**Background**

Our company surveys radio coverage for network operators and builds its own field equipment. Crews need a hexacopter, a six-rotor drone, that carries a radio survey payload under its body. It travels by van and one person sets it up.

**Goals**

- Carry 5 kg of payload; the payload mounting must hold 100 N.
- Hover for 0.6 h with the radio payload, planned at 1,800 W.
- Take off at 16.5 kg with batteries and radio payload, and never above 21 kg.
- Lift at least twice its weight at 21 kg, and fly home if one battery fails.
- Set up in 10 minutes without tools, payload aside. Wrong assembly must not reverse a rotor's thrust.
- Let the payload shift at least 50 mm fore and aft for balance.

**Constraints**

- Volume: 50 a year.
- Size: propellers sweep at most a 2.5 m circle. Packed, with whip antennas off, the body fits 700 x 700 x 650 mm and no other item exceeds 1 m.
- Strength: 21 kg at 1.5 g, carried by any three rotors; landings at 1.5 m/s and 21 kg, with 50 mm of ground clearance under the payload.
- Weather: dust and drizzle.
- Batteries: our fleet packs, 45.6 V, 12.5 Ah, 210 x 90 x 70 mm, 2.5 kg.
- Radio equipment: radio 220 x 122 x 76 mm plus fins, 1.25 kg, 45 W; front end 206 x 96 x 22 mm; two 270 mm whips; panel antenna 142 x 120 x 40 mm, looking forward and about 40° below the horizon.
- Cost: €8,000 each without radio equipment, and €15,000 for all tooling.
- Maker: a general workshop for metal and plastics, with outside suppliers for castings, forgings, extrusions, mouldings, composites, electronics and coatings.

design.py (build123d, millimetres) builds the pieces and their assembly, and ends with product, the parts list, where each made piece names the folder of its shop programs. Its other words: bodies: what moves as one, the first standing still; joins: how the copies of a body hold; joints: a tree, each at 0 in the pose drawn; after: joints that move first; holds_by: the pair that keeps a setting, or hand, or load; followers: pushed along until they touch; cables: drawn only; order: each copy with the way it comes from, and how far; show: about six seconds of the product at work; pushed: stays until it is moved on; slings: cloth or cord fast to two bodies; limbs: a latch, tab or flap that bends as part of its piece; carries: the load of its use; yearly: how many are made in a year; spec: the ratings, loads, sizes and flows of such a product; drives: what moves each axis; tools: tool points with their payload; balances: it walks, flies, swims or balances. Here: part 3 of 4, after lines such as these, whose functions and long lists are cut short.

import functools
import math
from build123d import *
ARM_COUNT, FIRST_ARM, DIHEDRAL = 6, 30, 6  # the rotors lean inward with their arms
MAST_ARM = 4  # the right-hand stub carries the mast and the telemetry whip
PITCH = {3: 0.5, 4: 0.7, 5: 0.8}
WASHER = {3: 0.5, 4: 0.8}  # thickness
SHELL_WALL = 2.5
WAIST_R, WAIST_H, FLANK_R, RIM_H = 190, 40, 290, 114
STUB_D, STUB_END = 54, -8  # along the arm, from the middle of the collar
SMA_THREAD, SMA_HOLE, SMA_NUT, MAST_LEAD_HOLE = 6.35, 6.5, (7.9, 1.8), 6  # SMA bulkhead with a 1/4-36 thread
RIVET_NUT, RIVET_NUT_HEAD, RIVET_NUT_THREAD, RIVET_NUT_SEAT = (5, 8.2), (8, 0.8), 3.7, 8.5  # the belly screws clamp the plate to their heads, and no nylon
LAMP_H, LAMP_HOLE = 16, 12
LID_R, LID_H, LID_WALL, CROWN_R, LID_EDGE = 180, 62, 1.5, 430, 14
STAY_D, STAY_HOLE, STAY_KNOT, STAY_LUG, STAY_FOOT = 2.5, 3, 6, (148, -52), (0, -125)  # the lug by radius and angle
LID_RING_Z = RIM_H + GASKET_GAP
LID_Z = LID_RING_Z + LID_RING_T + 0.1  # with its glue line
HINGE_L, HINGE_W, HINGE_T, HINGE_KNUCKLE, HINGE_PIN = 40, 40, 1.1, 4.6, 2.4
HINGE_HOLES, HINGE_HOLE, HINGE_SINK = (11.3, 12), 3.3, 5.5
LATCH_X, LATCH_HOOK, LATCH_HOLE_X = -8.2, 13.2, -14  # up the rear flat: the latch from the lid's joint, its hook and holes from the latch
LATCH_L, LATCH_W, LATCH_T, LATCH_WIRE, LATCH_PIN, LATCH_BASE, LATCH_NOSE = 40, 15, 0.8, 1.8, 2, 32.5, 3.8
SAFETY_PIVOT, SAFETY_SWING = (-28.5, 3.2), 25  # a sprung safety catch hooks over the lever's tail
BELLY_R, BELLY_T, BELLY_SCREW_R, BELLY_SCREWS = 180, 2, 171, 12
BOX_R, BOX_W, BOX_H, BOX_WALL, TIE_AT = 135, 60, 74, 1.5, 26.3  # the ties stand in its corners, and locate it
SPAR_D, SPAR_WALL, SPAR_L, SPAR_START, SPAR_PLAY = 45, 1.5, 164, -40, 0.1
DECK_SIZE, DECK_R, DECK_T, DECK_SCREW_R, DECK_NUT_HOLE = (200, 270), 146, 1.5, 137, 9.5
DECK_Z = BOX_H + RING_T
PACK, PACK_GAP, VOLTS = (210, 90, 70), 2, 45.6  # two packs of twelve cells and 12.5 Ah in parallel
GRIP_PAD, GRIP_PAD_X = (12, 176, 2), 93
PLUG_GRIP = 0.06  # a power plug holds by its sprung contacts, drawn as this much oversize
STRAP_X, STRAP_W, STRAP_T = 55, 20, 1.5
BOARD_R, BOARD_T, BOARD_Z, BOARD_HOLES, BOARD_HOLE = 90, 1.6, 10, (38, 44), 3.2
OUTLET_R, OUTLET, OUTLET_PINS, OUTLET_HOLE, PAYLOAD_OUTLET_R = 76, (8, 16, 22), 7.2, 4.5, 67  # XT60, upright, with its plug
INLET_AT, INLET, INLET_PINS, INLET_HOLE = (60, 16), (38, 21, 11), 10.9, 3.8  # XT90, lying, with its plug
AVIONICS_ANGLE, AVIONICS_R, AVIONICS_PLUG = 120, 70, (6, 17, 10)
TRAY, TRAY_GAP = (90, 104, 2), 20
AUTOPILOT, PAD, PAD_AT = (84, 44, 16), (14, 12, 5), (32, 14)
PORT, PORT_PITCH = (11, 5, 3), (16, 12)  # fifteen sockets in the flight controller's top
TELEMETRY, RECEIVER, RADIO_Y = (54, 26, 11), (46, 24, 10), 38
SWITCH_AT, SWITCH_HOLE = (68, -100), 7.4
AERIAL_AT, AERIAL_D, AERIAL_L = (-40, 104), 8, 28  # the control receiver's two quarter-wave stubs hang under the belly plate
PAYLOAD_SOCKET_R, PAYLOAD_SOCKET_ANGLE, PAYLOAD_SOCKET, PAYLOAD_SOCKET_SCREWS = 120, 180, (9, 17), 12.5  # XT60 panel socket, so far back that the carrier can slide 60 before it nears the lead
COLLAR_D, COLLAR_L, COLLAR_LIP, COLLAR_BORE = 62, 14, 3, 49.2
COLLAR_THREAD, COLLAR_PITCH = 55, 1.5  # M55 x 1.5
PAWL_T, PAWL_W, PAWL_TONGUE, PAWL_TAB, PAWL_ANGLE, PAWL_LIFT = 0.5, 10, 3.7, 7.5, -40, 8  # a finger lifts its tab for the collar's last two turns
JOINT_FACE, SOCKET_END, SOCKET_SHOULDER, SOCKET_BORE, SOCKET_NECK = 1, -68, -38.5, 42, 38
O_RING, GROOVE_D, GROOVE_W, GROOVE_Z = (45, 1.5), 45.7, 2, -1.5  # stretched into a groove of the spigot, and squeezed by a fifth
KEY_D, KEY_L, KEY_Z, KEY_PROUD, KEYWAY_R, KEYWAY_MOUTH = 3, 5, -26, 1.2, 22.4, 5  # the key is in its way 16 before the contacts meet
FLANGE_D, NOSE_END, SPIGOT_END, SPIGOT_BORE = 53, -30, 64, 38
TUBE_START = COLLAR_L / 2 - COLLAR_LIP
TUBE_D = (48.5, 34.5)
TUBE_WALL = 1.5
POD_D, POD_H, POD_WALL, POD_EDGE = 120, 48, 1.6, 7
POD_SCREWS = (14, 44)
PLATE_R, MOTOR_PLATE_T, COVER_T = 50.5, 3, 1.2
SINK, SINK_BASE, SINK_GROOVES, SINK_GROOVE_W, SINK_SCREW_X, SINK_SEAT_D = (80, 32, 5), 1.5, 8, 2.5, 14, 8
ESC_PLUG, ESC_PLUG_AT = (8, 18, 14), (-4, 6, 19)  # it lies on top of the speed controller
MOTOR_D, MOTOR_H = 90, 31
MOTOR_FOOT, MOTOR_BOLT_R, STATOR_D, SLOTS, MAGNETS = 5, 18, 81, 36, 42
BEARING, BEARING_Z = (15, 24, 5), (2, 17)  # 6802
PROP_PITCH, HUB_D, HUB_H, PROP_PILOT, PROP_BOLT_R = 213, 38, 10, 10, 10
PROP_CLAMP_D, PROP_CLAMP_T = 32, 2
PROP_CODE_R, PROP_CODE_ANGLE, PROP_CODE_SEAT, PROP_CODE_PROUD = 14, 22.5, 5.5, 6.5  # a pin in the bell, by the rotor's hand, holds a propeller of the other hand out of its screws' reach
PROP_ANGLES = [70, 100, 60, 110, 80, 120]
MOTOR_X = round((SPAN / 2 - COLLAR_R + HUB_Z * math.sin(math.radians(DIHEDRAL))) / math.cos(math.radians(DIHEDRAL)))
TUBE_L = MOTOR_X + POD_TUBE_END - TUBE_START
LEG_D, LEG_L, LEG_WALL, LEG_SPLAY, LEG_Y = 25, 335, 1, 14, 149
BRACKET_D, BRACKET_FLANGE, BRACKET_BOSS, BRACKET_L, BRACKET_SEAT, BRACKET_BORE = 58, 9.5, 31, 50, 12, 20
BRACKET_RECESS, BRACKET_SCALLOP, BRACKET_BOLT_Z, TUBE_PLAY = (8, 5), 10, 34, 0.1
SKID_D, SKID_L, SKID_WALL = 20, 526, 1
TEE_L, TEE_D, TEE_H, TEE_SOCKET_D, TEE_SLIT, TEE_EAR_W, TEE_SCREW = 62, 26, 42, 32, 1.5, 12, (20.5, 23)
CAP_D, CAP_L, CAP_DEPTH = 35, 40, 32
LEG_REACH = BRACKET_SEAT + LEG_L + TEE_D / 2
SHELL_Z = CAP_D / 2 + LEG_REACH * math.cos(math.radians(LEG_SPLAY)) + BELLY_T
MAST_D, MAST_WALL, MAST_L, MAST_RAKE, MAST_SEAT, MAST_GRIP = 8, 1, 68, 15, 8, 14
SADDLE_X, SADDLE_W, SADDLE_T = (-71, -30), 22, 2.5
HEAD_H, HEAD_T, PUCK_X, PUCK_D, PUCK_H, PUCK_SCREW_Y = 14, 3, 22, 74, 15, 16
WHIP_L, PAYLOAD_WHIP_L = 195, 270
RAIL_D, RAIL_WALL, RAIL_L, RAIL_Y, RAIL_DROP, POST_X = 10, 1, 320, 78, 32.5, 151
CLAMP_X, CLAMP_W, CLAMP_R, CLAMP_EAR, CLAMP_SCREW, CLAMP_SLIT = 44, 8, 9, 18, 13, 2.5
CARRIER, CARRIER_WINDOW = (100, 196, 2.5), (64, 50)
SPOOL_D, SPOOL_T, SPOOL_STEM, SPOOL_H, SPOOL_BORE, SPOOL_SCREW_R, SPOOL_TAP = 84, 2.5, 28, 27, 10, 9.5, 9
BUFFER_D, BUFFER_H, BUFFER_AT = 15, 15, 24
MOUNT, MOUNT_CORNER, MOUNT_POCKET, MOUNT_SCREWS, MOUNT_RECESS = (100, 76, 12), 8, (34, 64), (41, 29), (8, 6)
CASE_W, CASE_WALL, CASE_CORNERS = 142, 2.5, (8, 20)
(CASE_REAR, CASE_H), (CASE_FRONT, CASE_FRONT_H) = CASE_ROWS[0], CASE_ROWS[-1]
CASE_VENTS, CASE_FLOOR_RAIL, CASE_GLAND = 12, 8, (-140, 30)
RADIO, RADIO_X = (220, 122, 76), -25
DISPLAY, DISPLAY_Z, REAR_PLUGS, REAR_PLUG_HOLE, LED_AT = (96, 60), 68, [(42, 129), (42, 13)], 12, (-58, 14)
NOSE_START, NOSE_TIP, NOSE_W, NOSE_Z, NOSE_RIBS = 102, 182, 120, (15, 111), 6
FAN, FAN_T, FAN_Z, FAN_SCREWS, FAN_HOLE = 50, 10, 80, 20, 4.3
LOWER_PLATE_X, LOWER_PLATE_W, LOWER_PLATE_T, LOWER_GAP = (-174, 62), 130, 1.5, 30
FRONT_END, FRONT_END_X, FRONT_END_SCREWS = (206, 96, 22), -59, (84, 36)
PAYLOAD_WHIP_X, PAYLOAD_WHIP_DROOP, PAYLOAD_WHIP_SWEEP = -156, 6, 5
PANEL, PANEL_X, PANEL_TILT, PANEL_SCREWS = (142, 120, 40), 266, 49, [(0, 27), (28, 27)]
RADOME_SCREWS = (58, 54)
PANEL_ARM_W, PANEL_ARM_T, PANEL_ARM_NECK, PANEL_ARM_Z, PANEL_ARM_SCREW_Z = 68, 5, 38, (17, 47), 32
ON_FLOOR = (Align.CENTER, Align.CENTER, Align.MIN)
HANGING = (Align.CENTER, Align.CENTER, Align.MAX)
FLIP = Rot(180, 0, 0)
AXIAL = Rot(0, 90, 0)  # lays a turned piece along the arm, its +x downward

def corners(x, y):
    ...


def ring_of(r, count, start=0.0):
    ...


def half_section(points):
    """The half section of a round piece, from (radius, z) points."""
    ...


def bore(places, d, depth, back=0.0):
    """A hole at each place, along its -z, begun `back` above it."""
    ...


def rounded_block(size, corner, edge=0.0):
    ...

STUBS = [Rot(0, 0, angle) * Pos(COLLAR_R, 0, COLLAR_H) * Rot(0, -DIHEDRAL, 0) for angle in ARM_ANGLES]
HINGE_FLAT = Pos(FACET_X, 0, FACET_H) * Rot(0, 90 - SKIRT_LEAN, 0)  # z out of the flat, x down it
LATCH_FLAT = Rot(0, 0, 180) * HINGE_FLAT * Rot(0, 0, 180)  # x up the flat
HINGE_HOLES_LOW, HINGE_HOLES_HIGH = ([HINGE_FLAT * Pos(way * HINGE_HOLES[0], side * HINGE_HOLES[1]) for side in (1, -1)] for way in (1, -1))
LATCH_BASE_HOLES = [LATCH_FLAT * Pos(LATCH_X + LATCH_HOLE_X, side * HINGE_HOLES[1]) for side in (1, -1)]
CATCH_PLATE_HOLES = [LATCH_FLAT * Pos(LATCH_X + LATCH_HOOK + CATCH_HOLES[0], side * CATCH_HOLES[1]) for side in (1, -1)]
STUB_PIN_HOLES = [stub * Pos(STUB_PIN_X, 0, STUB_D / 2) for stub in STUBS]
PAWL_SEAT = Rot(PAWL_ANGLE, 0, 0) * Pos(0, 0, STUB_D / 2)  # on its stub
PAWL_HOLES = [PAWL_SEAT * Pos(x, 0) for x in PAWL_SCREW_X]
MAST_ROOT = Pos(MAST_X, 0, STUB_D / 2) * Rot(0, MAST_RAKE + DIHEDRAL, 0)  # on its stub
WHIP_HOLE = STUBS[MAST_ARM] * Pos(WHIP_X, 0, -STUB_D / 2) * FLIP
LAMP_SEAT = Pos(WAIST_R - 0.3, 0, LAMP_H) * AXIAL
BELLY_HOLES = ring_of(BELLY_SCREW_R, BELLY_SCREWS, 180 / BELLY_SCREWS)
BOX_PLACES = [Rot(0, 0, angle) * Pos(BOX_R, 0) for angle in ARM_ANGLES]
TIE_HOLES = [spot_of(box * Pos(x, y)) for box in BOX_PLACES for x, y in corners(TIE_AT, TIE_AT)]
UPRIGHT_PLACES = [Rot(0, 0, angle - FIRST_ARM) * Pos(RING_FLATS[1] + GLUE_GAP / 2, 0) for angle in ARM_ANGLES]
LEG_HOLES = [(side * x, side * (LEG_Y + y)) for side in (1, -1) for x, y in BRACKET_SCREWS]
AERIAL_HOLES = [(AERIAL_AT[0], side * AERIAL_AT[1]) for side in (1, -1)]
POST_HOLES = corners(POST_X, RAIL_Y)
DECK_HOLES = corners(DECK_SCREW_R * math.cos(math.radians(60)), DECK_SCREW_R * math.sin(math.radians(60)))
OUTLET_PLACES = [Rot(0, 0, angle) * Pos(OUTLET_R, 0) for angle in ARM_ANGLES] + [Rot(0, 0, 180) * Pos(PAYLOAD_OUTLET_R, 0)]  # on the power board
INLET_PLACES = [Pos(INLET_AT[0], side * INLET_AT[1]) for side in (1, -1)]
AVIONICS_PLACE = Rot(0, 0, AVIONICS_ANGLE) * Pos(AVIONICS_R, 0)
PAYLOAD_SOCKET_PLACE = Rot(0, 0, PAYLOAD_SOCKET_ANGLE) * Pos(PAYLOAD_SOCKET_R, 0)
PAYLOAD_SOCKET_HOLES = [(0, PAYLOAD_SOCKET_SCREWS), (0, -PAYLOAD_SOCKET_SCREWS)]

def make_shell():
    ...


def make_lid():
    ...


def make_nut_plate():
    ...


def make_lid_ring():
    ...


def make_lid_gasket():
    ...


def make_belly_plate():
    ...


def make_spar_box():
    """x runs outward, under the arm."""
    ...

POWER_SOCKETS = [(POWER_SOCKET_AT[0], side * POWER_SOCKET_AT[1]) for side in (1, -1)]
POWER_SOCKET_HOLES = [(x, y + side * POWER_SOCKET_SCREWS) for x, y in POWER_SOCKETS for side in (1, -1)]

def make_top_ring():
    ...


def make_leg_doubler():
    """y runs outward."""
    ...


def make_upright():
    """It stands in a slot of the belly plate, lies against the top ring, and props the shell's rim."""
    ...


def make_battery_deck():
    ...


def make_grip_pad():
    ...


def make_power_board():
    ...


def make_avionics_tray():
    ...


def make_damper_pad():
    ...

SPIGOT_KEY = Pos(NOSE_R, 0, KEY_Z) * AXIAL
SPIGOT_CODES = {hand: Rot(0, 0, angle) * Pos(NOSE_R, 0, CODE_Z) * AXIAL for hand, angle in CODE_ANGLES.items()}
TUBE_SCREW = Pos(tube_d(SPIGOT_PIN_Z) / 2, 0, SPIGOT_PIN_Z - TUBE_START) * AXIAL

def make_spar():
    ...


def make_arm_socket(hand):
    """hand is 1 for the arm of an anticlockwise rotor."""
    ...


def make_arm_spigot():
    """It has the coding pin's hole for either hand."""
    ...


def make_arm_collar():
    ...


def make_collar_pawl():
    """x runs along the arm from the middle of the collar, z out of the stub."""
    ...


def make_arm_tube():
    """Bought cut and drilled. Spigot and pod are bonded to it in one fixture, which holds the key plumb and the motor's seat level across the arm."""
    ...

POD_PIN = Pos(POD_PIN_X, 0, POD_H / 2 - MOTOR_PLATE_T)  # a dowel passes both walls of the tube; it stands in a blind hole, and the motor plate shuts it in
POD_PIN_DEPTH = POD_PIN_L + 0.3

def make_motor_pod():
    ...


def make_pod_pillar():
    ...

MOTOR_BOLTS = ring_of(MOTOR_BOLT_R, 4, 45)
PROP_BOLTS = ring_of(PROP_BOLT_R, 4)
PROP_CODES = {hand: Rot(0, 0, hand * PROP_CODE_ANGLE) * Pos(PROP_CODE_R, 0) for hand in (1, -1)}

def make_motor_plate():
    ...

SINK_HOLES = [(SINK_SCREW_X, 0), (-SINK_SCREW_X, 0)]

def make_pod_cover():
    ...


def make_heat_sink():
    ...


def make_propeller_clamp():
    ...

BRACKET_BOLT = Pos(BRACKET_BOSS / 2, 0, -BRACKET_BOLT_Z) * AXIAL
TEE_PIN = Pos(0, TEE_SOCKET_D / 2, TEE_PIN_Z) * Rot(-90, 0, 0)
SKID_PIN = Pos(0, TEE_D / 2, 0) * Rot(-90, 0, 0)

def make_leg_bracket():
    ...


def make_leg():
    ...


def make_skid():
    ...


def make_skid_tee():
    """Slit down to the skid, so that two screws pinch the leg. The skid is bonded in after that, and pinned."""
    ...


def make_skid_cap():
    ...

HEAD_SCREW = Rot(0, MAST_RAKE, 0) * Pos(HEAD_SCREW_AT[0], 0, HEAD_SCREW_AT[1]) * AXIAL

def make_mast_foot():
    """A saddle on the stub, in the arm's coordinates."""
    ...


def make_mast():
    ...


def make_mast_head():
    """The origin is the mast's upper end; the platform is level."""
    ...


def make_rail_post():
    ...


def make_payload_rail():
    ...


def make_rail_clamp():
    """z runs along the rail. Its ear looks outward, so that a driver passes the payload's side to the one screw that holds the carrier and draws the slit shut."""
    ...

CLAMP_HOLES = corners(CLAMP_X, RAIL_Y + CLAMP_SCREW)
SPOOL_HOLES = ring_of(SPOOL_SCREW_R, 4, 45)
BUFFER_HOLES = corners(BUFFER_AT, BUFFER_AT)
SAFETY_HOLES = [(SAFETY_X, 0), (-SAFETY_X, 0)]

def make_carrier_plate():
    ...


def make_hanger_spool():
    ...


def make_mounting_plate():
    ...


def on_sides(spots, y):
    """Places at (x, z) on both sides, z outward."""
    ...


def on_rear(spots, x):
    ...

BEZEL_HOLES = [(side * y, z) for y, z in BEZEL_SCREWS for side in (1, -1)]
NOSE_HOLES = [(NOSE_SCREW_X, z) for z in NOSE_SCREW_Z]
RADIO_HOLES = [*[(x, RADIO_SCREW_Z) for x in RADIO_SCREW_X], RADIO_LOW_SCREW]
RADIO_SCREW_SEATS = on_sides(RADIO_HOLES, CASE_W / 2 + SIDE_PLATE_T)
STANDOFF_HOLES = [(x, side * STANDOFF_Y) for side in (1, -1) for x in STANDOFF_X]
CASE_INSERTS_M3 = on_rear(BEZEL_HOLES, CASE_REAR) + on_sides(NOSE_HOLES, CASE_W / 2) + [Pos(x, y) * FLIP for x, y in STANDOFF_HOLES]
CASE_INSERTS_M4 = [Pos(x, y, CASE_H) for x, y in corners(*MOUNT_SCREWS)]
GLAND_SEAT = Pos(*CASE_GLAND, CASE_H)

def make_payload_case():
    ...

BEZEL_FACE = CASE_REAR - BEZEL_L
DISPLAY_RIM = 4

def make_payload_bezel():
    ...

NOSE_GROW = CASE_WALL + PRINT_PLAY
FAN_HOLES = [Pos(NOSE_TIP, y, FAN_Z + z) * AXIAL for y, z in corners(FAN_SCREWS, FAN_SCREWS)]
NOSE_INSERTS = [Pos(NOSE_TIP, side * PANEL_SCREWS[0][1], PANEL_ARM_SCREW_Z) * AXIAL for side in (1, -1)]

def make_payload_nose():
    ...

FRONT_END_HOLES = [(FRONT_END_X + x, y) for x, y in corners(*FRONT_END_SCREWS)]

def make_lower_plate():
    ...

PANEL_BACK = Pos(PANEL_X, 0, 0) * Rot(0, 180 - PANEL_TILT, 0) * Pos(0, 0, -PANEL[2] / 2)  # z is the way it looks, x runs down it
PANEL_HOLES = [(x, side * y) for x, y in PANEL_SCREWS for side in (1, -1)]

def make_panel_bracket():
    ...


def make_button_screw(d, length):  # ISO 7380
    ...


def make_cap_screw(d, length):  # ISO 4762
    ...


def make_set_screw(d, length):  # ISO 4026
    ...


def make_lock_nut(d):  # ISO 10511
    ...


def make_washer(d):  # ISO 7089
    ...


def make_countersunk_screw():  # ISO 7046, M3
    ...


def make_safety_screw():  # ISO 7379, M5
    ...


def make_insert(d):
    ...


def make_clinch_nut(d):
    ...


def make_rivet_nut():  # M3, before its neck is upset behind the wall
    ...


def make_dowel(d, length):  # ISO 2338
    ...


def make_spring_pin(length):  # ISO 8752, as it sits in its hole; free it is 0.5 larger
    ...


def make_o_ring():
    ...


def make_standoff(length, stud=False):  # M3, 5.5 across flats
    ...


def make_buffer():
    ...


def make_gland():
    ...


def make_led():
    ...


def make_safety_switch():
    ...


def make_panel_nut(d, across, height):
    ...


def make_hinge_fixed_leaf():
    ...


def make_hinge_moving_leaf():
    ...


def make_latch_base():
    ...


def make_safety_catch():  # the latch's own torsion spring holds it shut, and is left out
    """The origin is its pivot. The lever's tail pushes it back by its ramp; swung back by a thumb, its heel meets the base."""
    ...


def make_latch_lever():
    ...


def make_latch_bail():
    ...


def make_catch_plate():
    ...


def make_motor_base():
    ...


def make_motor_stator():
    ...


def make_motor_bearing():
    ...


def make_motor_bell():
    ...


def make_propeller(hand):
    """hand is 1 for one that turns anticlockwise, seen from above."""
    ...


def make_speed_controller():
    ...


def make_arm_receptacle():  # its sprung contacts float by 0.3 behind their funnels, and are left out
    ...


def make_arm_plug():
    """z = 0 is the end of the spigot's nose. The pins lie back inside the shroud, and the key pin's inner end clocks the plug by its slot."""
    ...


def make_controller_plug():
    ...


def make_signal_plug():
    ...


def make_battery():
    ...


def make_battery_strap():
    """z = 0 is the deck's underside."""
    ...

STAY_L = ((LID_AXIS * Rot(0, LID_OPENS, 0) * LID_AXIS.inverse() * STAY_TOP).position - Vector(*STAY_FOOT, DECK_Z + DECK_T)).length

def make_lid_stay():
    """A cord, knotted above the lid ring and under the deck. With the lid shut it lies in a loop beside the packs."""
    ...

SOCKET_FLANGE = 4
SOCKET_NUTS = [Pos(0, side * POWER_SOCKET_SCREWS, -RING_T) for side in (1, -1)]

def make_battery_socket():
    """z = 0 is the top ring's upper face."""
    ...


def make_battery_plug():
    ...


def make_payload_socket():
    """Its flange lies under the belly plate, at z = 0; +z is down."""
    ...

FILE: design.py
def make_payload_plug():
    with BuildPart() as plug:
        add(rounded_block((PAYLOAD_SOCKET[0] + 5, PAYLOAD_SOCKET[1] + 5, 18), 3, 2))
        Box(PAYLOAD_SOCKET[0] - 2 + PLUG_GRIP, PAYLOAD_SOCKET[1] - 2 + PLUG_GRIP, 6.5, align=HANGING)
    return plug.part


def make_board_outlet():
    with BuildPart() as outlet:
        add(rounded_block(OUTLET, 1))
        chamfer(outlet.faces().sort_by(Axis.Z)[-1].edges(), 0.6)
        with Locations((0, 0, 0.55 * OUTLET[2])):  # where plug and socket part
            Box(OUTLET[0] + 2, OUTLET[1] + 2, 0.5, mode=Mode.SUBTRACT)
            Box(OUTLET[0] - 1.5, OUTLET[1] - 1.5, 0.5)
        with GridLocations(0, OUTLET_PINS, 1, 2):
            Cylinder(OUTLET_HOLE / 2 - 0.15, BOARD_T + 2, align=HANGING)
    return outlet.part


def make_board_inlet():
    """The origin lies between its pins, and the leads leave toward +x."""
    with BuildPart() as inlet:
        with Locations((INLET[0] / 2 - 5, 0)):
            add(rounded_block(INLET, 1, 0.8))
        with GridLocations(0, INLET_PINS, 1, 2):
            Cylinder(INLET_HOLE / 2 - 0.15, BOARD_T + 2, align=HANGING)
    return inlet.part


def make_avionics_plug():
    return rounded_block(AVIONICS_PLUG, 0.5)


def make_flight_controller():
    with BuildPart() as unit:
        add(rounded_block(AUTOPILOT, 4, 1.5))
        with Locations((0, 0, AUTOPILOT[2])):
            with GridLocations(*PORT_PITCH, 5, 3):
                Box(*PORT, align=HANGING, mode=Mode.SUBTRACT)
    return unit.part


def make_telemetry_radio():
    return rounded_block(TELEMETRY, 2, 1)


def make_control_receiver():
    return rounded_block(RECEIVER, 2, 1)


def make_status_lamp():
    with BuildPart() as lamp:
        Cylinder(9, 16, align=ON_FLOOR)
        fillet(lamp.edges().sort_by(Axis.Z)[-1], 8)
        Cylinder(LAMP_HOLE / 2 - 0.05, 12, align=HANGING)
    return lamp.part


def make_satellite_puck():
    with BuildPart() as puck:
        Cylinder(PUCK_D / 2, PUCK_H, align=ON_FLOOR)
        fillet(puck.edges().sort_by(Axis.Z)[-1], 7)
        fillet(puck.edges().sort_by(Axis.Z)[0], 2)
        with Locations((0, PUCK_SCREW_Y), (0, -PUCK_SCREW_Y)):
            Cylinder(1.5, 7, align=ON_FLOOR, mode=Mode.SUBTRACT)
    return puck.part


JACK_L, JACK_GRIP = SMA_NUT[1] + 6, (STUB_D - SPAR_D) / 2 + SPAR_WALL + 0.5  # its flat flange bears on the spar's round wall


def make_antenna_jack(grip):
    with BuildPart() as jack:
        revolve(half_section([(0, -grip - 8), (2.5, -grip - 8), (2.5, -grip - 2), (4.5, -grip - 2), (4.5, -grip), (SMA_THREAD / 2, -grip), (SMA_THREAD / 2, JACK_L), (0, JACK_L)]), Axis.Z)
    return jack.part


def make_control_aerial():
    r = AERIAL_D / 2
    with BuildPart() as aerial:
        revolve(half_section([(SMA_THREAD / 2, 0), (r + 0.5, 0), (r + 0.5, 9), (r, 10), (r - 0.5, AERIAL_L - 1.5), (r - 2, AERIAL_L), (0, AERIAL_L), (0, 7), (SMA_THREAD / 2, 7)]), Axis.Z)
    return aerial.part


def make_whip(length):
    with BuildPart() as whip:
        revolve(half_section([(SMA_THREAD / 2, 0), (5, 0), (5, 12), (4.4, 13), (4.4, 22), (5.2, 23), (5.2, 42), (4.6, 46), (4, length - 2), (2.5, length), (0, length), (0, 7), (SMA_THREAD / 2, 7)]), Axis.Z)
    return whip.part


def make_radio_module():
    with BuildPart() as radio:
        with Locations((RADIO_X, 0, CASE_FLOOR_RAIL)):
            add(rounded_block(RADIO, 3))
        with Locations((RADIO_X, 0, CASE_FLOOR_RAIL + RADIO[2])):  # cooling fins
            with GridLocations(0, 8, 1, 12):
                Box(RADIO[0] - 10, 2, 18, align=ON_FLOOR)
        add(bore(on_sides(RADIO_HOLES, RADIO[1] / 2), 3, 8), mode=Mode.SUBTRACT)
    return radio.part


FRONT_END_PORTS = on_sides([(PAYLOAD_WHIP_X, FRONT_END[2] / 2)], FRONT_END[1] / 2 + 4)
FRONT_END_PORTS = [port * Rot(-side * PAYLOAD_WHIP_DROOP, -PAYLOAD_WHIP_SWEEP, 0) for port, side in zip(FRONT_END_PORTS, (1, -1))]
PANEL_PORT_X = 32


def make_front_end():
    with BuildPart() as unit:
        with Locations((FRONT_END_X, 0)):
            add(rounded_block(FRONT_END, 3, 1))
        with Locations(*FRONT_END_PORTS):
            Cylinder(4.5, 6, align=HANGING)
            Cylinder(SMA_THREAD / 2, 6, align=ON_FLOOR)
        with Locations(*on_sides([(x, 15) for x in (-117, -100, -83, PANEL_PORT_X)], FRONT_END[1] / 2)):
            Cylinder(4, 9, align=ON_FLOOR)
        with Locations(*FRONT_END_HOLES):
            Cylinder(1.5, 7, align=ON_FLOOR, mode=Mode.SUBTRACT)
    return unit.part


def make_display():
    """z points out of the bezel, x up."""
    with BuildPart() as display:
        with Locations((0, 0, -CASE_WALL - 5)):
            add(rounded_block((DISPLAY[1] + 2 * DISPLAY_RIM, DISPLAY[0] + 2 * DISPLAY_RIM, 5), 3))
        with Locations((0, 0, -CASE_WALL)):
            add(rounded_block((DISPLAY[1] - 0.6, DISPLAY[0] - 0.6, CASE_WALL), 3))
        with Locations((10, 0)):
            Box(32, DISPLAY[0] - 12, 1, mode=Mode.SUBTRACT)
        with Locations((-18, 0)):
            with GridLocations(11, 22, 2, 4):
                Cylinder(3.5, 2, align=ON_FLOOR)
    return display.part


def make_rear_plug():
    with BuildPart() as plug:
        revolve(half_section([(0, -6), (REAR_PLUG_HOLE / 2, -6), (REAR_PLUG_HOLE / 2, 0), (8, 0), (8, 12), (6.5, 13), (6.5, 24), (4.5, 32), (0, 32)]), Axis.Z)
    return plug.part


def make_fan():
    with BuildPart() as fan:
        add(rounded_block((FAN, FAN, FAN_T), 4))
        Cylinder(FAN / 2 - 1.5, 3 * FAN_T, mode=Mode.SUBTRACT)
        Cylinder(10, FAN_T, align=ON_FLOOR)
        Box(FAN - 2, 3, 1.5, align=ON_FLOOR)
        Box(3, FAN - 2, 1.5, align=ON_FLOOR)
        with PolarLocations(15.5, 7):
            with Locations((0, 0, 5.5)):
                Box(13, 9, 0.8, rotation=(35, 0, 0))
        with Locations(*corners(FAN_SCREWS, FAN_SCREWS)):
            Cylinder(FAN_HOLE / 2, 3 * FAN_T, mode=Mode.SUBTRACT)
    return fan.part


PANEL_PORT = (-4, -PANEL[1] / 2 - 7, 12)
RADOME_HOLES = [Pos(x, y, PANEL[2]) for x, y in corners(*RADOME_SCREWS)]


def make_panel_antenna():
    with BuildPart() as panel:
        add(rounded_block(PANEL, 3, 2))
        with Locations((0, 0, 9)):  # seam between the radome and its back
            Box(PANEL[0] + 2, PANEL[1] + 2, 1, mode=Mode.SUBTRACT)
            Box(PANEL[0] - 2, PANEL[1] - 2, 1)
        with Locations(PANEL_PORT):  # angled coaxial socket
            Cylinder(5.5, 16, rotation=(90, 0, 0))
        with Locations(*PANEL_HOLES):
            Cylinder(2, 8, align=ON_FLOOR, mode=Mode.SUBTRACT)
        add(bore(RADOME_HOLES, 3, 8), mode=Mode.SUBTRACT)
    return panel.part


# ================================================================ places
BODY = Pos(0, 0, SHELL_Z)
BELLY = BODY * Pos(0, 0, -BELLY_T)
RING = BODY * Pos(0, 0, BOX_H)
DECK = BODY * Pos(0, 0, DECK_Z)
DECK_TOP = DECK * Pos(0, 0, DECK_T)
BOARD = BODY * Pos(0, 0, BOARD_Z)
BOARD_TOP = BOARD * Pos(0, 0, BOARD_T)
TRAY_TOP = BOARD_TOP * Pos(0, 0, TRAY_GAP + TRAY[2])
PORTS_TOP = TRAY_TOP * Pos(0, 0, PAD[2] + AUTOPILOT[2])
PORTS = {**{f"arm {n + 1}": (2 * round(x), round(y)) for n, (x, y) in enumerate(ring_of(1.2, ARM_COUNT, FIRST_ARM))},  # column and row of each lead's socket
         "supply": (-1, 1), "receiver": (1, 1), "telemetry": (-1, 0), "puck": (-1, -1), "switch": (1, -1), "lamp": (2, 0), "pack 1": (1, 0), "pack 2": (0, 0)}
PORTS = {name: PORTS_TOP * Pos(column * PORT_PITCH[0], row * PORT_PITCH[1]) for name, (column, row) in PORTS.items()}
AERIAL_SEATS = [BELLY * Pos(x, y) * FLIP for x, y in AERIAL_HOLES]
ARMS = [BODY * stub for stub in STUBS]
JOINTS = [arm * AXIAL for arm in ARMS]
PODS = [arm * Pos(MOTOR_X, 0, 0) for arm in ARMS]
POD_BOTTOMS = [pod * Pos(0, 0, -POD_H / 2) for pod in PODS]
ESC_PLUGS = [bottom * Pos(0, 0, COVER_T) * Pos(*ESC_PLUG_AT) * AXIAL for bottom in POD_BOTTOMS]
MOTORS = [pod * Pos(0, 0, POD_H / 2) for pod in PODS]
BELLS = [motor * Rot(0, 0, angle) for motor, angle in zip(MOTORS, PROP_ANGLES)]
HUBS = [bell * Pos(0, 0, MOTOR_H) for bell in BELLS]
HANDS = [(-1) ** k for k in range(ARM_COUNT)]
LEGS = [Rot(0, 0, turn) * BELLY * Pos(0, LEG_Y) * Rot(LEG_SPLAY, 0, 0) for turn in (0, 180)]
TEES = [leg * Pos(0, 0, -LEG_REACH) for leg in LEGS]
TEE_EARS = [tee * Pos(side * TEE_SCREW[0], 0, TEE_SCREW[1]) * Rot(-90, 0, 0) for tee in TEES for side in (1, -1)]
MAST = ARMS[MAST_ARM] * MAST_ROOT * Pos(0, 0, MAST_SEAT)
HEAD = MAST * Pos(0, 0, MAST_L) * Rot(0, -MAST_RAKE, 0)
HINGE_SEAT = BODY * HINGE_FLAT * Rot(0, 0, 180)
LATCH = BODY * LATCH_FLAT * Pos(LATCH_X, 0)
RAILS = BELLY * Pos(0, 0, -RAIL_DROP)
CARRIER_UNDER = RAILS * Pos(0, 0, -CLAMP_R - CARRIER[2])
SPOOL = CARRIER_UNDER * Pos(0, 0, -SPOOL_H)
MOUNT_TOP = SPOOL * Pos(0, 0, -BUFFER_H)
CASE = MOUNT_TOP * Pos(0, 0, -MOUNT[2] - CASE_H)
LOWER_TOP = CASE * Pos(0, 0, -LOWER_GAP)
LOWER_UNDER = LOWER_TOP * Pos(0, 0, -LOWER_PLATE_T)
CLAMPS = [RAILS * Pos(x, y) * Rot(0, 0, 90 if y > 0 else -90) * Rot(90, 0, 0) * Pos(0, 0, -CLAMP_W / 2) for x, y in corners(CLAMP_X, RAIL_Y)]
PAYLOAD_OUTLET = BELLY * PAYLOAD_SOCKET_PLACE * FLIP
REAR_PLUG_SEATS = [CASE * place for place in on_rear(REAR_PLUGS, BEZEL_FACE)]
PANEL_NUTS = [seat * Pos(0, 0, -CASE_WALL) * FLIP for seat in [*REAR_PLUG_SEATS, CASE * GLAND_SEAT]]


def each(frames, spots, then=Location()):
    """A place at each spot of each frame."""
    return [frame * Pos(*spot) * then for frame in frames for spot in spots]


def on_body(places, height, then=Location()):
    return [BODY * place * Pos(0, 0, height) * then for place in places]


def washered(d, seats):
    return [seat * Pos(0, 0, WASHER[d]) for seat in seats]


def both_sides(head, through):
    """The seats of a bolt's head and of its nut."""
    return head, head * Pos(0, 0, -through) * FLIP


LEG_BOLT_SEATS = [both_sides(leg * BRACKET_BOLT, BRACKET_BOSS) for leg in LEGS]
TEE_SCREW_SEATS = [both_sides(ear * Pos(0, 0, TEE_EAR_W / 2), TEE_EAR_W) for ear in TEE_EARS]
FAN_NUT_SEATS = [both_sides(CASE * place, CASE_WALL + FAN_T)[1] for place in FAN_HOLES]
LID_NUT_SEATS = on_body(HINGE_HOLES_HIGH + CATCH_PLATE_HOLES, -LID_WALL, FLIP)
NUT_PLATES = on_body([HINGE_FLAT * Pos(HINGE_HOLES[0], 0), LATCH_FLAT * Pos(LATCH_X + LATCH_HOLE_X, 0)], -SHELL_WALL, FLIP)

# Standard parts: name, size as bought, and the place of each copy.
# Every screw without a lock nut is set with threadlocker: a medium grade in metal, a grade for plastics in nylon.
STANDARD = {
    "Belly screw": ("ISO7380 M3x12", each([BELLY], BELLY_HOLES, FLIP)),
    "Tie": ("ISO4762 M4x80", each([BELLY], TIE_HOLES, FLIP)),
    "Tie nut": ("CLINCH M4", each([DECK], TIE_HOLES)),
    "Leg screw": ("ISO4762 M4x12", each([BELLY * Pos(0, 0, -BRACKET_RECESS[1])], LEG_HOLES, FLIP)),
    "Post screw": ("ISO4762 M4x10", each([BODY], POST_HOLES)),
    "Outlet screw": ("ISO7380 M3x10", each([PAYLOAD_OUTLET * Pos(0, 0, 3)], PAYLOAD_SOCKET_HOLES)),
    "Outlet nut": ("ISO10511 M3", each([BODY * PAYLOAD_SOCKET_PLACE], PAYLOAD_SOCKET_HOLES)),
    "Rail set screw": ("ISO4026 M4x5", each([RAILS * Pos(0, 0, -RAIL_D / 2 - 5)], POST_HOLES, FLIP)),
    "Bolt washer": ("ISO7089 M4", [seat for pair in LEG_BOLT_SEATS for seat in pair]),
    "Leg bolt": ("ISO4762 M4x40", washered(4, [head for head, _ in LEG_BOLT_SEATS])),
    "Leg nut": ("ISO10511 M4", washered(4, [nut for _, nut in LEG_BOLT_SEATS])),
    "Tee washer": ("ISO7089 M3", [seat for pair in TEE_SCREW_SEATS for seat in pair]),
    "Tee screw": ("ISO4762 M3x18", washered(3, [head for head, _ in TEE_SCREW_SEATS])),
    "Tee nut": ("ISO10511 M3", washered(3, [nut for _, nut in TEE_SCREW_SEATS])),
    "Deck nut": ("CLINCH M3", each([RING], DECK_HOLES, FLIP)),
    "Deck screw": ("ISO4762 M3x6", each([DECK_TOP], DECK_HOLES)),
    "Socket screw": ("ISO7380 M3x6", each([DECK], POWER_SOCKET_HOLES)),
    "Stack screw": ("ISO7380 M3x6", each([BELLY], corners(*BOARD_HOLES), FLIP)),
    "Tray screw": ("ISO7380 M3x6", each([TRAY_TOP], corners(*BOARD_HOLES))),
    "Stub screw": ("ISO7380 M3x5", [BODY * place for k, place in enumerate(STUB_PIN_HOLES) if k != MAST_ARM]),
    "Mast screw": ("ISO7380 M3x8", [BODY * STUB_PIN_HOLES[MAST_ARM] * Pos(0, 0, SADDLE_T)]),
    "Pawl screw": ("ISO7380 M3x6", [arm * place * Pos(0, 0, PAWL_T) for arm in ARMS for place in PAWL_HOLES]),
    "Head insert": ("INSERT M3x4", [HEAD * HEAD_SCREW]),
    "Head screw": ("ISO4026 M3x6", [HEAD * HEAD_SCREW]),
    "Puck screw": ("ISO7380 M3x8", each([HEAD], [(PUCK_X, side * PUCK_SCREW_Y, HEAD_H - HEAD_T) for side in (1, -1)], FLIP)),
    "Arm seal": ("ORING 45x1.5", each(JOINTS, [(0, 0, GROOVE_Z)])),
    "Key pin": ("ISO2338 3x5", [joint * SPIGOT_KEY * Pos(0, 0, KEY_PROUD - KEY_L) for joint in JOINTS]),
    "Coding pin": ("ISO2338 3x5", [joint * SPIGOT_CODES[hand] * Pos(0, 0, KEY_PROUD - KEY_L) for joint, hand in zip(JOINTS, HANDS)]),
    "Tube screw": ("ISO7380 M3x6", [joint * Pos(0, 0, TUBE_START) * TUBE_SCREW for joint in JOINTS]),
    "Pod pin": ("ISO2338 3x40", [pod * POD_PIN * Pos(0, 0, -POD_PIN_DEPTH) for pod in PODS]),
    "Plate screw": ("ISO7380 M3x10", each(MOTORS, corners(*POD_SCREWS))),
    "Motor screw": ("ISO7380 M4x8", each([motor * Pos(0, 0, -MOTOR_PLATE_T) for motor in MOTORS], MOTOR_BOLTS, FLIP)),
    "Sink screw": ("ISO7380 M3x8", each([pod * Pos(0, 0, -SINK_BASE) for pod in POD_BOTTOMS], SINK_HOLES, FLIP)),
    "Pod screw": ("ISO4762 M3x8", each(POD_BOTTOMS, corners(*POD_SCREWS), FLIP)),

    "Propeller screw": ("ISO4762 M3x18", each([hub * Pos(0, 0, HUB_H + PROP_CLAMP_T) for hub in HUBS], PROP_BOLTS)),
    "Propeller pin": ("ISO2338 3x12", [hub * PROP_CODES[hand] * Pos(0, 0, -PROP_CODE_SEAT) for hub, hand in zip(HUBS, HANDS)]),
    "Lid washer": ("ISO7089 M3", LID_NUT_SEATS),
    "Lid nut": ("ISO10511 M3", washered(3, LID_NUT_SEATS)),
    "Latch screw": ("ISO7380 M3x8", on_body(LATCH_BASE_HOLES, LATCH_T)),
    "Catch screw": ("ISO7380 M3x8", on_body(CATCH_PLATE_HOLES, LATCH_T)),
    "Clamp screw": ("ISO4762 M3x20", each([CARRIER_UNDER], CLAMP_HOLES, FLIP)),
    "Spool screw": ("ISO7380 M4x10", each([CARRIER_UNDER * Pos(0, 0, CARRIER[2])], SPOOL_HOLES)),
    "Buffer screw": ("ISO7380 M4x6", each([SPOOL * Pos(0, 0, SPOOL_T)], BUFFER_HOLES)),
    "Mount screw": ("ISO4762 M4x12", each([MOUNT_TOP * Pos(0, 0, -MOUNT_RECESS[1])], corners(*MOUNT_SCREWS))),
    "Case insert": ("INSERT M3x4", [CASE * place for place in CASE_INSERTS_M3]),
    "Large insert": ("INSERT M4x6", [CASE * place for place in CASE_INSERTS_M4 + NOSE_INSERTS]),
    "Radio screw": ("ISO7380 M3x16", [CASE * place for place in RADIO_SCREW_SEATS]),
    "Bezel screw": ("ISO4762 M3x12", [CASE * place for place in on_rear(BEZEL_HOLES, BEZEL_FACE + 2)]),
    "Nose screw": ("ISO4762 M3x8", [CASE * place for place in on_sides(NOSE_HOLES, CASE_W / 2 + NOSE_GROW)]),
    "Fan screw": ("ISO7380 M4x20", [CASE * place for place in FAN_HOLES]),
    "Fan washer": ("ISO7089 M4", FAN_NUT_SEATS),
    "Fan nut": ("ISO10511 M4", washered(4, FAN_NUT_SEATS)),
    "Bracket screw": ("ISO4762 M4x10", [CASE * place * Pos(0, 0, PANEL_ARM_T) for place in NOSE_INSERTS]),
    "Panel screw": ("ISO4762 M4x10", each([CASE * PANEL_BACK * Pos(0, 0, -PANEL_ARM_T)], PANEL_HOLES, FLIP)),
    "Radome screw": ("ISO7380 M3x6", [CASE * PANEL_BACK * place for place in RADOME_HOLES]),
    "Lower plate screw": ("ISO7380 M3x6", each([LOWER_UNDER], FRONT_END_HOLES + STANDOFF_HOLES, FLIP)),
}


def standard(name):
    """The copies of a standard part, each in its place."""
    bought, places = STANDARD[name]
    kind, size = bought.split()
    sizes = [float(value) for value in size.lstrip("M").split("x")]
    part = {"ISO7380": make_button_screw, "ISO4762": make_cap_screw, "ISO4026": make_set_screw, "ISO2338": make_dowel, "ISO10511": make_lock_nut, "ISO7089": make_washer,
            "INSERT": lambda d, _: make_insert(d), "CLINCH": make_clinch_nut, "ORING": lambda *_: make_o_ring()}[kind](*sizes)
    return [place * part for place in places]


def copies(places, piece):
    return [place * piece for place in places]


if __name__ == "__main__":
    assembly = Compound(children=[
        BODY * make_shell(),  # Shell-1
        BELLY * make_belly_plate(),  # Belly plate-1
        *copies(each([BODY * Pos(0, 0, RIVET_NUT_HEAD[1])], BELLY_HOLES, FLIP), make_rivet_nut()),  # Rivet nut
        *copies([BODY * place for place in BOX_PLACES], make_spar_box()),  # Spar box
        *copies([Rot(0, 0, turn) * BODY * Pos(0, BOX_R) for turn in (0, 180)], make_leg_doubler()),  # Leg doubler
        RING * make_top_ring(),  # Top ring-1
        *copies([BODY * place * Rot(90, 90, 0) for place in UPRIGHT_PLACES], make_upright()),  # Upright
        *copies(each(JOINTS, [(0, 0, SPAR_START - SPAR_L)]), make_spar()),  # Spar
        DECK * make_battery_deck(),  # Battery deck-1
        *copies(each([DECK_TOP], [(GRIP_PAD_X, 0), (-GRIP_PAD_X, 0)]), make_grip_pad()),  # Grip pad
        *copies(each([DECK_TOP], [(0, side * (PACK[1] + PACK_GAP) / 2, GRIP_PAD[2]) for side in (1, -1)]), make_battery()),  # Battery
        *copies(each([DECK], [(STRAP_X, 0), (-STRAP_X, 0)]), make_battery_strap()),  # Battery strap
        *copies(each([DECK], POWER_SOCKETS), make_battery_socket()),  # Battery socket
        *copies(each([DECK * Pos(0, 0, 3)], POWER_SOCKETS), make_battery_plug()),  # Battery plug
        *copies(each([BODY], corners(*BOARD_HOLES)), make_standoff(BOARD_Z)),  # Board standoff
        BOARD * make_power_board(),  # Power board-1
        *copies([BOARD_TOP * place for place in OUTLET_PLACES], make_board_outlet()),  # Board outlet
        *copies([BOARD_TOP * place for place in INLET_PLACES], make_board_inlet()),  # Board inlet
        BOARD_TOP * AVIONICS_PLACE * make_avionics_plug(),  # Avionics plug-1
        *copies(each([BOARD_TOP], corners(*BOARD_HOLES)), make_standoff(TRAY_GAP, True)),  # Tray standoff
        TRAY_TOP * Pos(0, 0, -TRAY[2]) * make_avionics_tray(),  # Avionics tray-1
        *copies(each([TRAY_TOP], corners(*PAD_AT)), make_damper_pad()),  # Damper pad
        TRAY_TOP * Pos(0, 0, PAD[2]) * make_flight_controller(),  # Flight controller-1
        *copies(PORTS.values(), make_signal_plug()),  # Signal plug
        TRAY_TOP * Pos(0, -RADIO_Y) * make_telemetry_radio(),  # Telemetry radio-1
        TRAY_TOP * Pos(0, RADIO_Y) * make_control_receiver(),  # Control receiver-1
        *copies(AERIAL_SEATS, make_antenna_jack(BELLY_T)),  # Aerial jack
        *copies(each(AERIAL_SEATS, [(0, 0, SMA_NUT[1])]), make_control_aerial()),  # Control aerial
        BELLY * Pos(*SWITCH_AT) * FLIP * make_safety_switch(),  # Safety switch-1
        BELLY * Pos(*SWITCH_AT) * FLIP * make_panel_nut(7, 10, 2),  # Switch nut-1
        PAYLOAD_OUTLET * make_payload_socket(),  # Payload socket-1
        PAYLOAD_OUTLET * Pos(0, 0, 8) * make_payload_plug(),  # Payload plug-1
        BODY * LAMP_SEAT * make_status_lamp(),  # Status lamp-1
        BODY * Pos(0, 0, RIM_H) * make_lid_gasket(),  # Lid gasket-1
        BODY * Pos(0, 0, LID_RING_Z) * make_lid_ring(),  # Lid ring-1
        BODY * Pos(0, 0, LID_Z) * make_lid(),  # Lid-1
        BODY * make_lid_stay(),  # Lid stay-1
        *copies(NUT_PLATES, make_nut_plate()),  # Nut plate
        HINGE_SEAT * make_hinge_fixed_leaf(),  # Hinge fixed leaf-1
        HINGE_SEAT * make_hinge_moving_leaf(),  # Hinge moving leaf-1
        *copies(on_body(HINGE_HOLES_HIGH + HINGE_HOLES_LOW, HINGE_T), make_countersunk_screw()),  # Hinge screw
        LATCH * make_latch_base(),  # Latch base-1
        LATCH * make_latch_lever(),  # Latch lever-1
        LATCH * make_latch_bail(),  # Latch bail-1
        LATCH * Pos(SAFETY_PIVOT[0], 0, SAFETY_PIVOT[1]) * make_safety_catch(),  # Safety catch-1
        LATCH * Pos(LATCH_HOOK, 0) * make_catch_plate(),  # Catch plate-1
        *copies(JOINTS[0::2], make_arm_socket(1)),  # Arm socket
        *copies(JOINTS[1::2], make_arm_socket(-1)),  # Clockwise arm socket
        *copies([arm * PAWL_SEAT for arm in ARMS], make_collar_pawl()),  # Collar pawl
        *copies(each(JOINTS, [(0, 0, SOCKET_SHOULDER)]), make_arm_receptacle()),  # Arm receptacle
        *copies(each(JOINTS, [(0, 0, NOSE_END)]), make_arm_plug()),  # Arm plug
        *copies(JOINTS, make_arm_spigot()),  # Arm spigot
        *copies(JOINTS, make_arm_collar()),  # Arm collar
        *copies(each(JOINTS, [(0, 0, TUBE_START)]), make_arm_tube()),  # Arm tube
        *copies(PODS, make_motor_pod()),  # Motor pod
        *copies(each(POD_BOTTOMS, [(x, y, COVER_T) for x, y in corners(*POD_SCREWS)]), make_pod_pillar()),  # Pod pillar
        *copies(each(MOTORS, [(0, 0, -MOTOR_PLATE_T)]), make_motor_plate()),  # Motor plate
        *copies(POD_BOTTOMS, make_pod_cover()),  # Pod cover
        *copies([pod * FLIP for pod in POD_BOTTOMS], make_heat_sink()),  # Heat sink
        *copies(each(POD_BOTTOMS, [(0, 0, COVER_T)]), make_speed_controller()),  # Speed controller
        *copies(ESC_PLUGS, make_controller_plug()),  # Controller plug
        *copies(MOTORS, make_motor_base()),  # Motor base
        *copies(MOTORS, make_motor_stator()),  # Motor stator
        *copies(each(MOTORS, [(0, 0, z) for z in BEARING_Z]), make_motor_bearing()),  # Motor bearing
        *copies(BELLS, make_motor_bell()),  # Motor bell
        *copies(HUBS[0::2], make_propeller(1)),  # Anticlockwise propeller
        *copies(HUBS[1::2], make_propeller(-1)),  # Clockwise propeller
        *copies(each(HUBS, [(0, 0, HUB_H)]), make_propeller_clamp()),  # Propeller clamp
        *copies(LEGS, make_leg_bracket()),  # Leg bracket
        *copies(each(TEES, [(0, 0, TEE_D / 2)]), make_leg()),  # Leg
        *copies(TEES, make_skid_tee()),  # Skid tee
        *copies([tee * TEE_PIN for tee in TEES], make_spring_pin(TEE_SOCKET_D)),  # Tee pin
        *copies([tee * SKID_PIN for tee in TEES], make_spring_pin(TEE_D)),  # Skid pin
        *copies(each(TEES, [(-SKID_L / 2, 0)], AXIAL), make_skid()),  # Skid
        *copies([tee * Rot(0, 90 * side, 0) * Pos(0, 0, SKID_L / 2 - CAP_DEPTH) for tee in TEES for side in (1, -1)], make_skid_cap()),  # Skid cap
        ARMS[MAST_ARM] * make_mast_foot(),  # Mast foot-1
        MAST * make_mast(),  # Mast-1
        HEAD * make_mast_head(),  # Mast head-1
        HEAD * Pos(PUCK_X, 0, HEAD_H) * make_satellite_puck(),  # Satellite puck-1
        BODY * WHIP_HOLE * make_antenna_jack(JACK_GRIP),  # Antenna jack-1
        *copies([BODY * WHIP_HOLE, *AERIAL_SEATS], make_panel_nut(SMA_THREAD, *SMA_NUT)),  # Jack nut
        BODY * WHIP_HOLE * Pos(0, 0, SMA_NUT[1]) * make_whip(WHIP_L),  # Telemetry whip-1
        *copies(each([BELLY], POST_HOLES), make_rail_post()),  # Rail post
        *copies(each([RAILS], [(-RAIL_L / 2, side * RAIL_Y) for side in (1, -1)], AXIAL), make_payload_rail()),  # Payload rail
        *copies(CLAMPS, make_rail_clamp()),  # Rail clamp
        CARRIER_UNDER * make_carrier_plate(),  # Carrier plate-1
        SPOOL * make_hanger_spool(),  # Hanger spool-1
        *copies(each([MOUNT_TOP], BUFFER_HOLES), make_buffer()),  # Buffer
        *copies(each([MOUNT_TOP], SAFETY_HOLES), make_safety_screw()),  # Safety screw
        MOUNT_TOP * Pos(0, 0, -MOUNT[2]) * make_mounting_plate(),  # Mounting plate-1
        CASE * make_payload_case(),  # Payload case-1
        CASE * make_payload_bezel(),  # Payload bezel-1
        CASE * make_payload_nose(),  # Payload nose-1
        CASE * make_radio_module(),  # Radio module-1
        CASE * on_rear([(0, DISPLAY_Z)], BEZEL_FACE)[0] * make_display(),  # Display-1
        CASE * on_rear([LED_AT], BEZEL_FACE + CASE_WALL + 1)[0] * make_led(),  # Power light-1
        *copies(REAR_PLUG_SEATS, make_rear_plug()),  # Rear plug
        CASE * GLAND_SEAT * make_gland(),  # Gland-1
        *copies(PANEL_NUTS, make_panel_nut(12, 15, 2.8)),  # Panel nut
        CASE * Pos(NOSE_TIP - CASE_WALL - FAN_T, 0, FAN_Z) * AXIAL * make_fan(),  # Fan-1
        *copies(each([CASE], STANDOFF_HOLES, FLIP), make_standoff(LOWER_GAP, True)),  # Lower standoff
        LOWER_UNDER * make_lower_plate(),  # Lower plate-1
        LOWER_TOP * make_front_end(),  # Front end-1
        *copies([LOWER_TOP * port for port in FRONT_END_PORTS], make_whip(PAYLOAD_WHIP_L)),  # Payload whip
        CASE * make_panel_bracket(),  # Panel bracket-1
        CASE * PANEL_BACK * make_panel_antenna(),  # Panel antenna-1
        *standard("Belly screw"),  # Belly screw
        *standard("Tie"),  # Tie
        *standard("Tie nut"),  # Tie nut
        *standard("Leg screw"),  # Leg screw
        *standard("Post screw"),  # Post screw
        *standard("Outlet screw"),  # Outlet screw
        *standard("Outlet nut"),  # Outlet nut
        *standard("Rail set screw"),  # Rail set screw
        *standard("Bolt washer"),  # Bolt washer
        *standard("Leg bolt"),  # Leg bolt
        *standard("Leg nut"),  # Leg nut
        *standard("Tee washer"),  # Tee washer
        *standard("Tee screw"),  # Tee screw
        *standard("Tee nut"),  # Tee nut
        *standard("Deck nut"),  # Deck nut
        *standard("Deck screw"),  # Deck screw
        *standard("Socket screw"),  # Socket screw
        *standard("Stack screw"),  # Stack screw
        *standard("Tray screw"),  # Tray screw
        *standard("Stub screw"),  # Stub screw
        *standard("Mast screw"),  # Mast screw
        *standard("Pawl screw"),  # Pawl screw
        *standard("Head insert"),  # Head insert
        *standard("Head screw"),  # Head screw
        *standard("Puck screw"),  # Puck screw
        *standard("Arm seal"),  # Arm seal
        *standard("Key pin"),  # Key pin
        *standard("Coding pin"),  # Coding pin
        *standard("Tube screw"),  # Tube screw
        *standard("Pod pin"),  # Pod pin
        *standard("Plate screw"),  # Plate screw
        *standard("Motor screw"),  # Motor screw
        *standard("Sink screw"),  # Sink screw
        *standard("Pod screw"),  # Pod screw
        *standard("Propeller screw"),  # Propeller screw
        *standard("Propeller pin"),  # Propeller pin
        *standard("Lid washer"),  # Lid washer
        *standard("Lid nut"),  # Lid nut
        *standard("Latch screw"),  # Latch screw
        *standard("Catch screw"),  # Catch screw
        *standard("Clamp screw"),  # Clamp screw
        *standard("Spool screw"),  # Spool screw
        *standard("Buffer screw"),  # Buffer screw
        *standard("Mount screw"),  # Mount screw
        *standard("Case insert"),  # Case insert
        *standard("Large insert"),  # Large insert
        *standard("Radio screw"),  # Radio screw
        *standard("Bezel screw"),  # Bezel screw
        *standard("Nose screw"),  # Nose screw
        *standard("Fan screw"),  # Fan screw
        *standard("Fan washer"),  # Fan washer
        *standard("Fan nut"),  # Fan nut
        *standard("Bracket screw"),  # Bracket screw
        *standard("Panel screw"),  # Panel screw
        *standard("Radome screw"),  # Radome screw
        *standard("Lower plate screw"),  # Lower plate screw
    ])


# ================================================================ product
UP, DOWN, FORWARD, BACK = (0, 0, 1), (0, 0, -1), (1, 0, 0), (-1, 0, 0)
LEFT, RIGHT = (0, 1, 0), (0, -1, 0)
NUMBERS = range(1, ARM_COUNT + 1)
BLACK = "#2c2d30 plastic"


def point(frame, spot=(0, 0, 0)):
    return [round(v, 3) for v in (frame * Pos(*spot)).position]


def way(frame, direction=UP, length=1.0):
    return [round(v, 5) for v in ((frame * Pos(*direction)).position - frame.position).normalized() * length]


def named(piece, count, group=1):
    """The names of the group-th run of `count` copies."""
    return [f"{piece}-{(group - 1) * count + k + 1}" for k in range(count)]


def put(names, frame=Location(), direction=UP, travel=30):
    return {"put": [names] if isinstance(names, str) else names, "from": way(frame, direction), "travel": travel}


def fit(piece, count=None, group=1, travel=None):
    """Steps for a run of standard parts, each coming down its own axis; those that lie parallel share a step."""
    bought, places = STANDARD[piece]
    count, steps = count or len(places), {}
    travel = travel or 4 + (float(bought.split("x")[-1]) if "x" in bought else 4)
    for name, place in zip(named(piece, count, group), places[(group - 1) * count:]):
        steps.setdefault(tuple(round(v, 2) for v in way(place)), put([], place, UP, travel))["put"].append(name)
    return list(steps.values())


def group(name, *steps):
    return {"group": name, "steps": list(steps)}


def made(name, material, finish, **more):
    return {name: {"folder": name.lower().replace(" ", "_"), "material": material, "finish": finish, **more}}


def bought(name, sold_as, material, finish, grams, *threads, **more):
    return {name: {"bought": sold_as, "material": material, "finish": finish, "grams": grams, **({"threads": [t for run in threads for t in run]} if threads else {}), **more}}


def thread(places, d, length, male=False, pitch=None):
    """A thread along -z from each place."""
    return [{"male": male, "d": d, "pitch": pitch or PITCH[d], "from": point(place), "to": point(place, (0, 0, -length))} for place in places]


def from_below(spots):
    return [Pos(*spot) * FLIP for spot in spots]


MOTOR = "brushless outrunner motor 8108, 115 KV, 12 cells, 36 slots, 42 magnets, 1400 W, its bell drilled for a coding pin of either hand"
HINGE, TOGGLE = "butt hinge 40 x 40 x 1.1, steel, 2 screws a leaf, 4 kg a pair", "toggle latch 40 x 15 with side wings, wire bail and sprung safety catch, stainless, 200 N"
ALU, HARD_ALU, LAMINATE = "aluminium 6061-T6", "aluminium 7075-T6", "phenolic laminate"
STAINLESS = {"material": "stainless steel 304", "finish": "stainless steel"}
ORIGIN, SMA_PITCH = [Location()], 0.706
SOCKET_THREAD = thread([Pos(0, 0, JOINT_FACE)], COLLAR_THREAD, JOINT_FACE - STUB_END, True, COLLAR_PITCH)

PIECES = {
    **made("Shell", "PA6", "#45464a plastic"),
    **made("Lid", "PC", "#45464a plastic"),
    **made("Lid ring", LAMINATE, BLACK),
    **made("Lid gasket", "foam", "black"),
    **made("Nut plate", HARD_ALU, "aluminium"),
    **made("Belly plate", HARD_ALU, "black anodised"),
    **made("Spar box", ALU, "aluminium"),
    **made("Spar", ALU, "aluminium"),
    **made("Top ring", ALU, "aluminium"),
    **made("Leg doubler", HARD_ALU, "aluminium"),
    **made("Upright", LAMINATE, BLACK),
    **made("Battery deck", "aluminium 5052-H32", "aluminium"),
    **made("Grip pad", "rubber EPDM", "black rubber"),
    **made("Power board", "FR4", "green"),
    **made("Avionics tray", LAMINATE, BLACK),
    **made("Damper pad", "foam", "black"),
    **made("Arm socket", ALU, "black anodised", threads=SOCKET_THREAD),
    **made("Clockwise arm socket", ALU, "black anodised", threads=SOCKET_THREAD),
    **made("Arm spigot", ALU, "black anodised"),
    **made("Arm collar", ALU, "black anodised", threads=thread([Pos(0, 0, JOINT_FACE)], COLLAR_THREAD, JOINT_FACE + COLLAR_L / 2, False, COLLAR_PITCH)),
    **made("Collar pawl", "stainless spring steel 301", "stainless steel"),
    **made("Motor pod", "PA12", "#45464a plastic"),
    **made("Pod pillar", ALU, "aluminium"),
    **made("Motor plate", HARD_ALU, "black anodised"),
    **made("Pod cover", ALU, "black anodised"),
    **made("Heat sink", ALU, "aluminium"),
    **made("Propeller clamp", ALU, "black anodised"),
    **made("Leg bracket", ALU, "black anodised"),
    **made("Leg", HARD_ALU, "grey anodised"),
    **made("Skid", HARD_ALU, "grey anodised"),
    **made("Skid tee", "PA12", "#6a6b6d plastic"),
    **made("Skid cap", "rubber EPDM", "#6a6b6d rubber"),
    **made("Mast foot", "PA12", BLACK),
    **made("Mast", ALU, "black anodised"),
    **made("Mast head", "PA12", "#6a6b6d plastic"),
    **made("Rail post", ALU, "aluminium"),
    **made("Payload rail", ALU, "grey anodised"),
    **made("Rail clamp", ALU, "aluminium"),
    **made("Carrier plate", ALU, "black anodised"),
    **made("Hanger spool", ALU, "aluminium"),
    **made("Mounting plate", ALU, "red anodised"),
    **made("Payload case", "PA12", "#6e7073 plastic"),
    **made("Payload bezel", "PA12", "#3c3d44 plastic"),
    **made("Payload nose", "PA12", "#85868a plastic"),
    **made("Lower plate", ALU, "grey anodised"),
    **made("Panel bracket", "PA12", "#85868a plastic"),
    **bought("Arm tube", f"roll-wrapped carbon fibre tube, tapered {TUBE_D[0]} to {TUBE_D[1]}, wall {TUBE_WALL}, {TUBE_L:g} long", "carbon fibre", "#4b4c50 plastic", 131),
    **bought("Motor base", MOTOR, "aluminium 7075", "black anodised", 38, thread(from_below(MOTOR_BOLTS), 4, MOTOR_FOOT)),
    **bought("Motor stator", MOTOR, "copper on silicon steel", "copper", 112),
    **bought("Motor bearing", MOTOR, "bearing steel", "steel", 7),
    **bought("Motor bell", MOTOR, "aluminium and steel", "grey anodised", 84, thread([Pos(x, y, MOTOR_H) for x, y in PROP_BOLTS], 3, 6.5)),
    **bought("Anticlockwise propeller", "carbon fibre propeller 28 x 8.4 inch, anticlockwise, drilled for its coding pin", "carbon fibre", BLACK, 80),
    **bought("Clockwise propeller", "carbon fibre propeller 28 x 8.4 inch, clockwise, drilled for its coding pin", "carbon fibre", BLACK, 80),
    **bought("Speed controller", "brushless speed controller 60 A, 6 to 14 cells, potted, in an aluminium case, with a keyed three-pole phase socket and its plug, 30 A", "aluminium", "black anodised", 64, thread(from_below(SINK_HOLES), 3, 7)),
    **bought("Controller plug", "keyed plug XT60 with 2 signal contacts, 30 A", "PA6", "yellow plastic", 5),
    **bought("Arm receptacle", "keyed connector insert 42, female, floating contacts, 2 x 40 A and 2 for signals", "PBT", BLACK, 17),
    **bought("Arm plug", "keyed connector insert 38, male, shrouded, 2 x 40 A and 2 signal contacts", "PBT", BLACK, 13),
    **bought("Battery", "smart lithium polymer pack in a hard case, 12 cells, 45.6 V, 12.5 Ah, 10 C, with protection board, thermistor and data link", "lithium polymer", "#27477d plastic", 2500),
    **bought("Lid stay", f"braided polyester cord {STAY_D} mm, {STAY_L:.0f} between its knots", "fabric", "black fabric", 1.5, flexible=True),
    **bought("Battery strap", "hook-and-loop battery strap 20 x 600", "fabric", "black fabric", 12, flexible=True),
    **bought("Battery socket", "XT90 panel socket with 2 signal contacts and captive M3 nuts, 90 A", "PA6", "yellow plastic", 12, thread(SOCKET_NUTS, 3, SOCKET_FLANGE)),
    **bought("Battery plug", "XT90 anti-spark plug with 2 signal contacts, 90 A", "PA6", "yellow plastic", 9),
    # The plugs on the board and on the payload's rear face pull out, but are drawn in one with their sockets
    **bought("Board outlet", "XT60 upright board socket with its plug, 30 A", "PA6", "yellow plastic", 6),
    **bought("Board inlet", "XT90 lying board socket with its plug, 90 A", "PA6", "yellow plastic", 14),
    **bought("Avionics plug", "keyed board header with its plug, 6 poles, 2.5 pitch, 3 A", "PA6", "white plastic", 1),
    **bought("Signal plug", "keyed, latching signal plug, 6 poles, 1.25 pitch", "PA6", "white plastic", 0.3),
    **bought("Payload socket", "XT60 panel socket, 30 A", "PA6", "#3f78d8 plastic", 6),
    **bought("Payload plug", "XT60 plug with grip, 30 A", "PA6", "#3f78d8 plastic", 7),
    **bought("Flight controller", "flight controller 5 V 2.5 W, with two supply inputs, gyroscopes, accelerometers and barometer, 8 outputs", "aluminium", "black anodised", 50),
    **bought("Telemetry radio", "telemetry radio 900 MHz, 5 V 1 W", "aluminium", "aluminium", 20),
    **bought("Control receiver", "control receiver 2.4 GHz, with two aerial ports, 5 V 0.5 W", "ABS", BLACK, 13),
    **bought("Safety switch", "panel push switch M7, 1 A", "brass", "chrome", 4, thread([Pos(0, 0, 3)], 7, 3 + BELLY_T, True, 0.75)),
    **bought("Switch nut", "thin panel nut M7x0.75, hexagon 10, 2 thick, brass", "brass", "chrome", 0.8, thread([Pos(0, 0, 2)], 7, 2, False, 0.75)),
    **bought("Status lamp", "amber LED marker lamp 18, 5 V 0.5 W", "PC", "#ff9a10 plastic", 6),
